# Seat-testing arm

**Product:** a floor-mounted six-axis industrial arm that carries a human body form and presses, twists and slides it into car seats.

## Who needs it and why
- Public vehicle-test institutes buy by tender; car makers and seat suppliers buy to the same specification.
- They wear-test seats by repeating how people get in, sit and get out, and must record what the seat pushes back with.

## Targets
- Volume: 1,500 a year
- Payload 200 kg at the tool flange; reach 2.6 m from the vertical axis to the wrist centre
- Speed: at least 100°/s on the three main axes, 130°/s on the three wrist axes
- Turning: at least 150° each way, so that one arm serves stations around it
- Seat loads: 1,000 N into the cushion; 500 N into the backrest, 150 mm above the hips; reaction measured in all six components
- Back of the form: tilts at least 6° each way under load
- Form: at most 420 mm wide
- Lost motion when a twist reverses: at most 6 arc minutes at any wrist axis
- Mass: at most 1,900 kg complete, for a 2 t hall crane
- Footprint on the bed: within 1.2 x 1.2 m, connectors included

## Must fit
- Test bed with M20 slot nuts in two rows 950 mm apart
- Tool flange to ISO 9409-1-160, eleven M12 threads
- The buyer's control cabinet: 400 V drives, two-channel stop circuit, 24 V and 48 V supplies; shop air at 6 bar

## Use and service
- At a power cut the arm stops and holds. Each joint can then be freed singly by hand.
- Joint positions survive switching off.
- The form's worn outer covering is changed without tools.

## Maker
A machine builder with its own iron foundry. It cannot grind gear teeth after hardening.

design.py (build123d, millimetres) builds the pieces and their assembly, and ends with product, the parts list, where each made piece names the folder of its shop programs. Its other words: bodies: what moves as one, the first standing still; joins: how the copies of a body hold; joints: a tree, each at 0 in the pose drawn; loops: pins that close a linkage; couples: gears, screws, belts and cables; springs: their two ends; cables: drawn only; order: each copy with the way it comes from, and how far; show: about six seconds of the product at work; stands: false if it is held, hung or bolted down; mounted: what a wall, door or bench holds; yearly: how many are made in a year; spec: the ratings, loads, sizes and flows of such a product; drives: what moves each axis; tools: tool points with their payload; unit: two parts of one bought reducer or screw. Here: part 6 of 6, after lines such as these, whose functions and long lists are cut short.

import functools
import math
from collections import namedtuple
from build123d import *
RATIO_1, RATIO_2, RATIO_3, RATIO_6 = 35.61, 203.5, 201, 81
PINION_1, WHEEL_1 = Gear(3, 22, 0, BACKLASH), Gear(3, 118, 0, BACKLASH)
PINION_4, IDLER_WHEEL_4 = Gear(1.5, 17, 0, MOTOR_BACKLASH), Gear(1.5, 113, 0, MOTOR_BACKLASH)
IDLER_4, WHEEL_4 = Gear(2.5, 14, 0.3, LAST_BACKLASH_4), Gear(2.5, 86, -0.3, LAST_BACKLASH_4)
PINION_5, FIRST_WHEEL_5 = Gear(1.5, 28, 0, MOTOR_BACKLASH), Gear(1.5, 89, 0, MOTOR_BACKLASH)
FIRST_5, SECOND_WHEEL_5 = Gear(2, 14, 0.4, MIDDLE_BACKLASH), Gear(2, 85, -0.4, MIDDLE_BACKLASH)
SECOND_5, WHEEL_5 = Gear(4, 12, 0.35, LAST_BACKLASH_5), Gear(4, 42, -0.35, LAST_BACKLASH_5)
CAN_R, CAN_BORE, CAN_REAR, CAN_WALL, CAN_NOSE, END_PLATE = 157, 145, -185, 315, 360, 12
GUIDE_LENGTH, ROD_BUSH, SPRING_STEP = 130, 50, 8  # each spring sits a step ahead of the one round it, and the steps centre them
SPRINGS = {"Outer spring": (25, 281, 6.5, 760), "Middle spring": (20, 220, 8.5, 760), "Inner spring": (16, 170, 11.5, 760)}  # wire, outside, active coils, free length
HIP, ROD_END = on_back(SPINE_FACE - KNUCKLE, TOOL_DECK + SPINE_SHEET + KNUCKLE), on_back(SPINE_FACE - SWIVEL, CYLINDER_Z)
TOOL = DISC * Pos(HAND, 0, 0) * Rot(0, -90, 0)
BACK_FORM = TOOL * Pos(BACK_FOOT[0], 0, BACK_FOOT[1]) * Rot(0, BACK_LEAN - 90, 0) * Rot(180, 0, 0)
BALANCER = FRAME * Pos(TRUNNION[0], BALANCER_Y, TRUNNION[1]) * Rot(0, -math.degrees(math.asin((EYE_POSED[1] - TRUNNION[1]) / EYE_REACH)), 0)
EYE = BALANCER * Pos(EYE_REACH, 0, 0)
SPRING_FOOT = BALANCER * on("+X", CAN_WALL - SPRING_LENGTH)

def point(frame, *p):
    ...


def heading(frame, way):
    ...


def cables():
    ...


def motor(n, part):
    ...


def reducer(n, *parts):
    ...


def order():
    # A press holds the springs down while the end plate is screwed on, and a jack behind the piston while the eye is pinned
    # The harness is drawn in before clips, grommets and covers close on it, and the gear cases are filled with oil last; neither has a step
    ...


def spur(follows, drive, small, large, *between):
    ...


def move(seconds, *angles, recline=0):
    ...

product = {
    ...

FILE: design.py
    "loops": [{"between": ["balancer rod", "lower arm"], "at": point(EYE, 0, 0, 0), "axis": heading(EYE, "+Y")},
              {"between": ["cylinder rod", "back"], "at": point(TOOL, ROD_END[0], 0, ROD_END[1]), "axis": heading(TOOL, "+Y")}],
    "couples": [
        *({"follows": follows, "drive": f"axis {n}", "ratio": ratio, "between": reducer(n, "input", "carrier"), "unit": True}
          for n, follows, ratio in ((1, "centre wheel", -RATIO_1), (2, "rotor 2", RATIO_2), (3, "rotor 3", -RATIO_3), (6, "rotor 6", RATIO_6))),
        spur("rotor 1", "centre wheel", PINION_1, WHEEL_1, "Pinion 1-1", "Centre wheel-1"),
        spur("idler 4", "axis 4", IDLER_4, WHEEL_4, "Idler 4-1", "Wheel 4-1"),
        spur("rotor 4", "idler 4", PINION_4, IDLER_WHEEL_4, "Pinion 4-1", "Idler wheel 4-1"),
        spur("second idler 5", "axis 5", SECOND_5, WHEEL_5, "Second idler 5-1", "Wheel 5-1"),
        spur("first idler 5", "second idler 5", FIRST_5, SECOND_WHEEL_5, "First idler 5-1", "Second wheel 5-1"),
        spur("rotor 5", "first idler 5", PINION_5, FIRST_WHEEL_5, "Pinion 5-1", "First wheel 5-1"),
    ],
    # The springs pull the lower arm upright with 21 to 38 kN. They leave drive 2 at most 4,200 N m with 200 kg on the flange, and 4,770 with that load 300 further out
    "springs": [{"copy": name + "-1", "from": ["balancer rod", point(SPRING_FOOT, 0, 0, SPRING_STEP * k)], "to": ["balancer", point(BALANCER, CAN_WALL + SPRING_STEP * k, 0, 0)]} for k, name in enumerate(SPRINGS)],
    # rated: the motor's torque x ratio x 0.85 through a reducer, and x 0.98 for each spur stage
    "drives": [*({"joint": f"axis {n}", "by": [motor(n, "stator"), motor(n, "rotor")], "rated": rated, "peak": peak, "speed": speed, "brake": True}
                 for n, rated, peak, speed in ((1, 4450, 11000, 110), (2, 4800, 12000, 110), (3, 4750, 11500, 110), (4, 1090, 2700, 190), (5, 1010, 2500, 150), (6, 445, 1100, 210))),
               {"joint": "recline", "by": ["Cylinder barrel-1", "Cylinder rod-1"], "rated": 90, "peak": 108, "speed": 40}],  # 630 N of pull and 750 N of push at 6 bar, on a lever of 145
    "tools": [{"on": "Turning disc-1", "at": point(TOOL, 0, 0, 0), "payload_kg": 200}],  # the rating, of which the form uses a part
    # Rails, all from the cabinet, which holds the drives and the two-channel stop circuit. At a stop or a power cut the brakes drop at once; the drives hold the arm,
    # from their DC link if need be, until the brakes have closed, and the contactors then cut them off.
    #   400 V three-phase, power socket, one cable to each motor's power plug: drives 1 to 3 (20 A, 50 A for a second, 4 x 4 mm2, 70 A poles and plugs),
    #     4 (11 A, 28 A, 4 x 1.5 mm2) and 5 and 6 (6 A, 15 A, 4 x 0.75 mm2), these on 40 A poles and 30 A plugs.
    #     Motors 1 to 3 are wound for 1.4 N m/A: 316 V of back-EMF at the 3,730 rpm of full speed.
    #   Earth, power socket: a wire to its own screw in the base, and a core to each motor, which is bolted to its link.
    #   24 V 6 A, signal socket, switched on through two contactors of the stop circuit: brake board J1 and its fuse; its outputs J2 feed the brake pair in each motor cable, and J1 reports them back.
    #     A 42 V clamp across each coil ends its current within 40 ms. A short or a break applies the brakes.
    #     The keys work only from 24 V plugged into the service socket, J3, and each frees one brake while it is held.
    #     The portable battery pack for that socket comes with each arm, and is not drawn.
    #   24 V 0.3 A, fused in the cabinet, and RS-485, signal socket: measuring board J1 and its 5 V step-down converter; J2 and J3 take one resolver cable from each motor.
    #     The processor senses this rail. With the cabinet off, the 3.6 V battery on J4 feeds processor, exciter and multiplexers in short pulses, and the turns go on being counted.
    #   48 V 1 A and Ethernet, bus plug on the frame: up the arm to the box, whose fused 24 V converter feeds the recorder, and through it and the hose amplifier, force sensor and valves.
    #   Air, 6 bar, blue hose: regulator, up the arm, through box and hose to the valve island, and by two pressure sensors to the cylinder of the back.
    # The small plugs on the boards and the splices behind the power socket are part of the harness, and not drawn
    "cables": cables(),
    "order": order(),
    "show": [move(1.3, 60, -30, 12, 0, 18, 90), move(1.1, 22, -6, -14, 18, 18, 45, recline=-7), move(1.1, 0, 9, -3, 0, -6, 0), move(0.7, 0, 9, -3, -8, -6, -18, recline=7),
             move(0.7, 0, 10, -5, 8, -12, 18, recline=7), move(1.1, 0, 0, 0, 0, 0, 0)],
    "stands": False,
    "mounted": ["Floor plate-1"],  # by six M20 bolts and slot nuts, which belong to the test bed
    "spec": {
        "grams": 1_690_000,  # the arm's 1,250 kg, and an estimate of 380 for the floor plate and 60 for box and tool
        "volts": 400,
        "loads": [{"on": "Seat plate-1", "newtons": 1000, "way": heading(TOOL, "+Z")}, {"on": "Spine-1", "newtons": 500, "way": heading(BACK_FORM, "-Z")}],  # cushion and backrest push back
    },
}
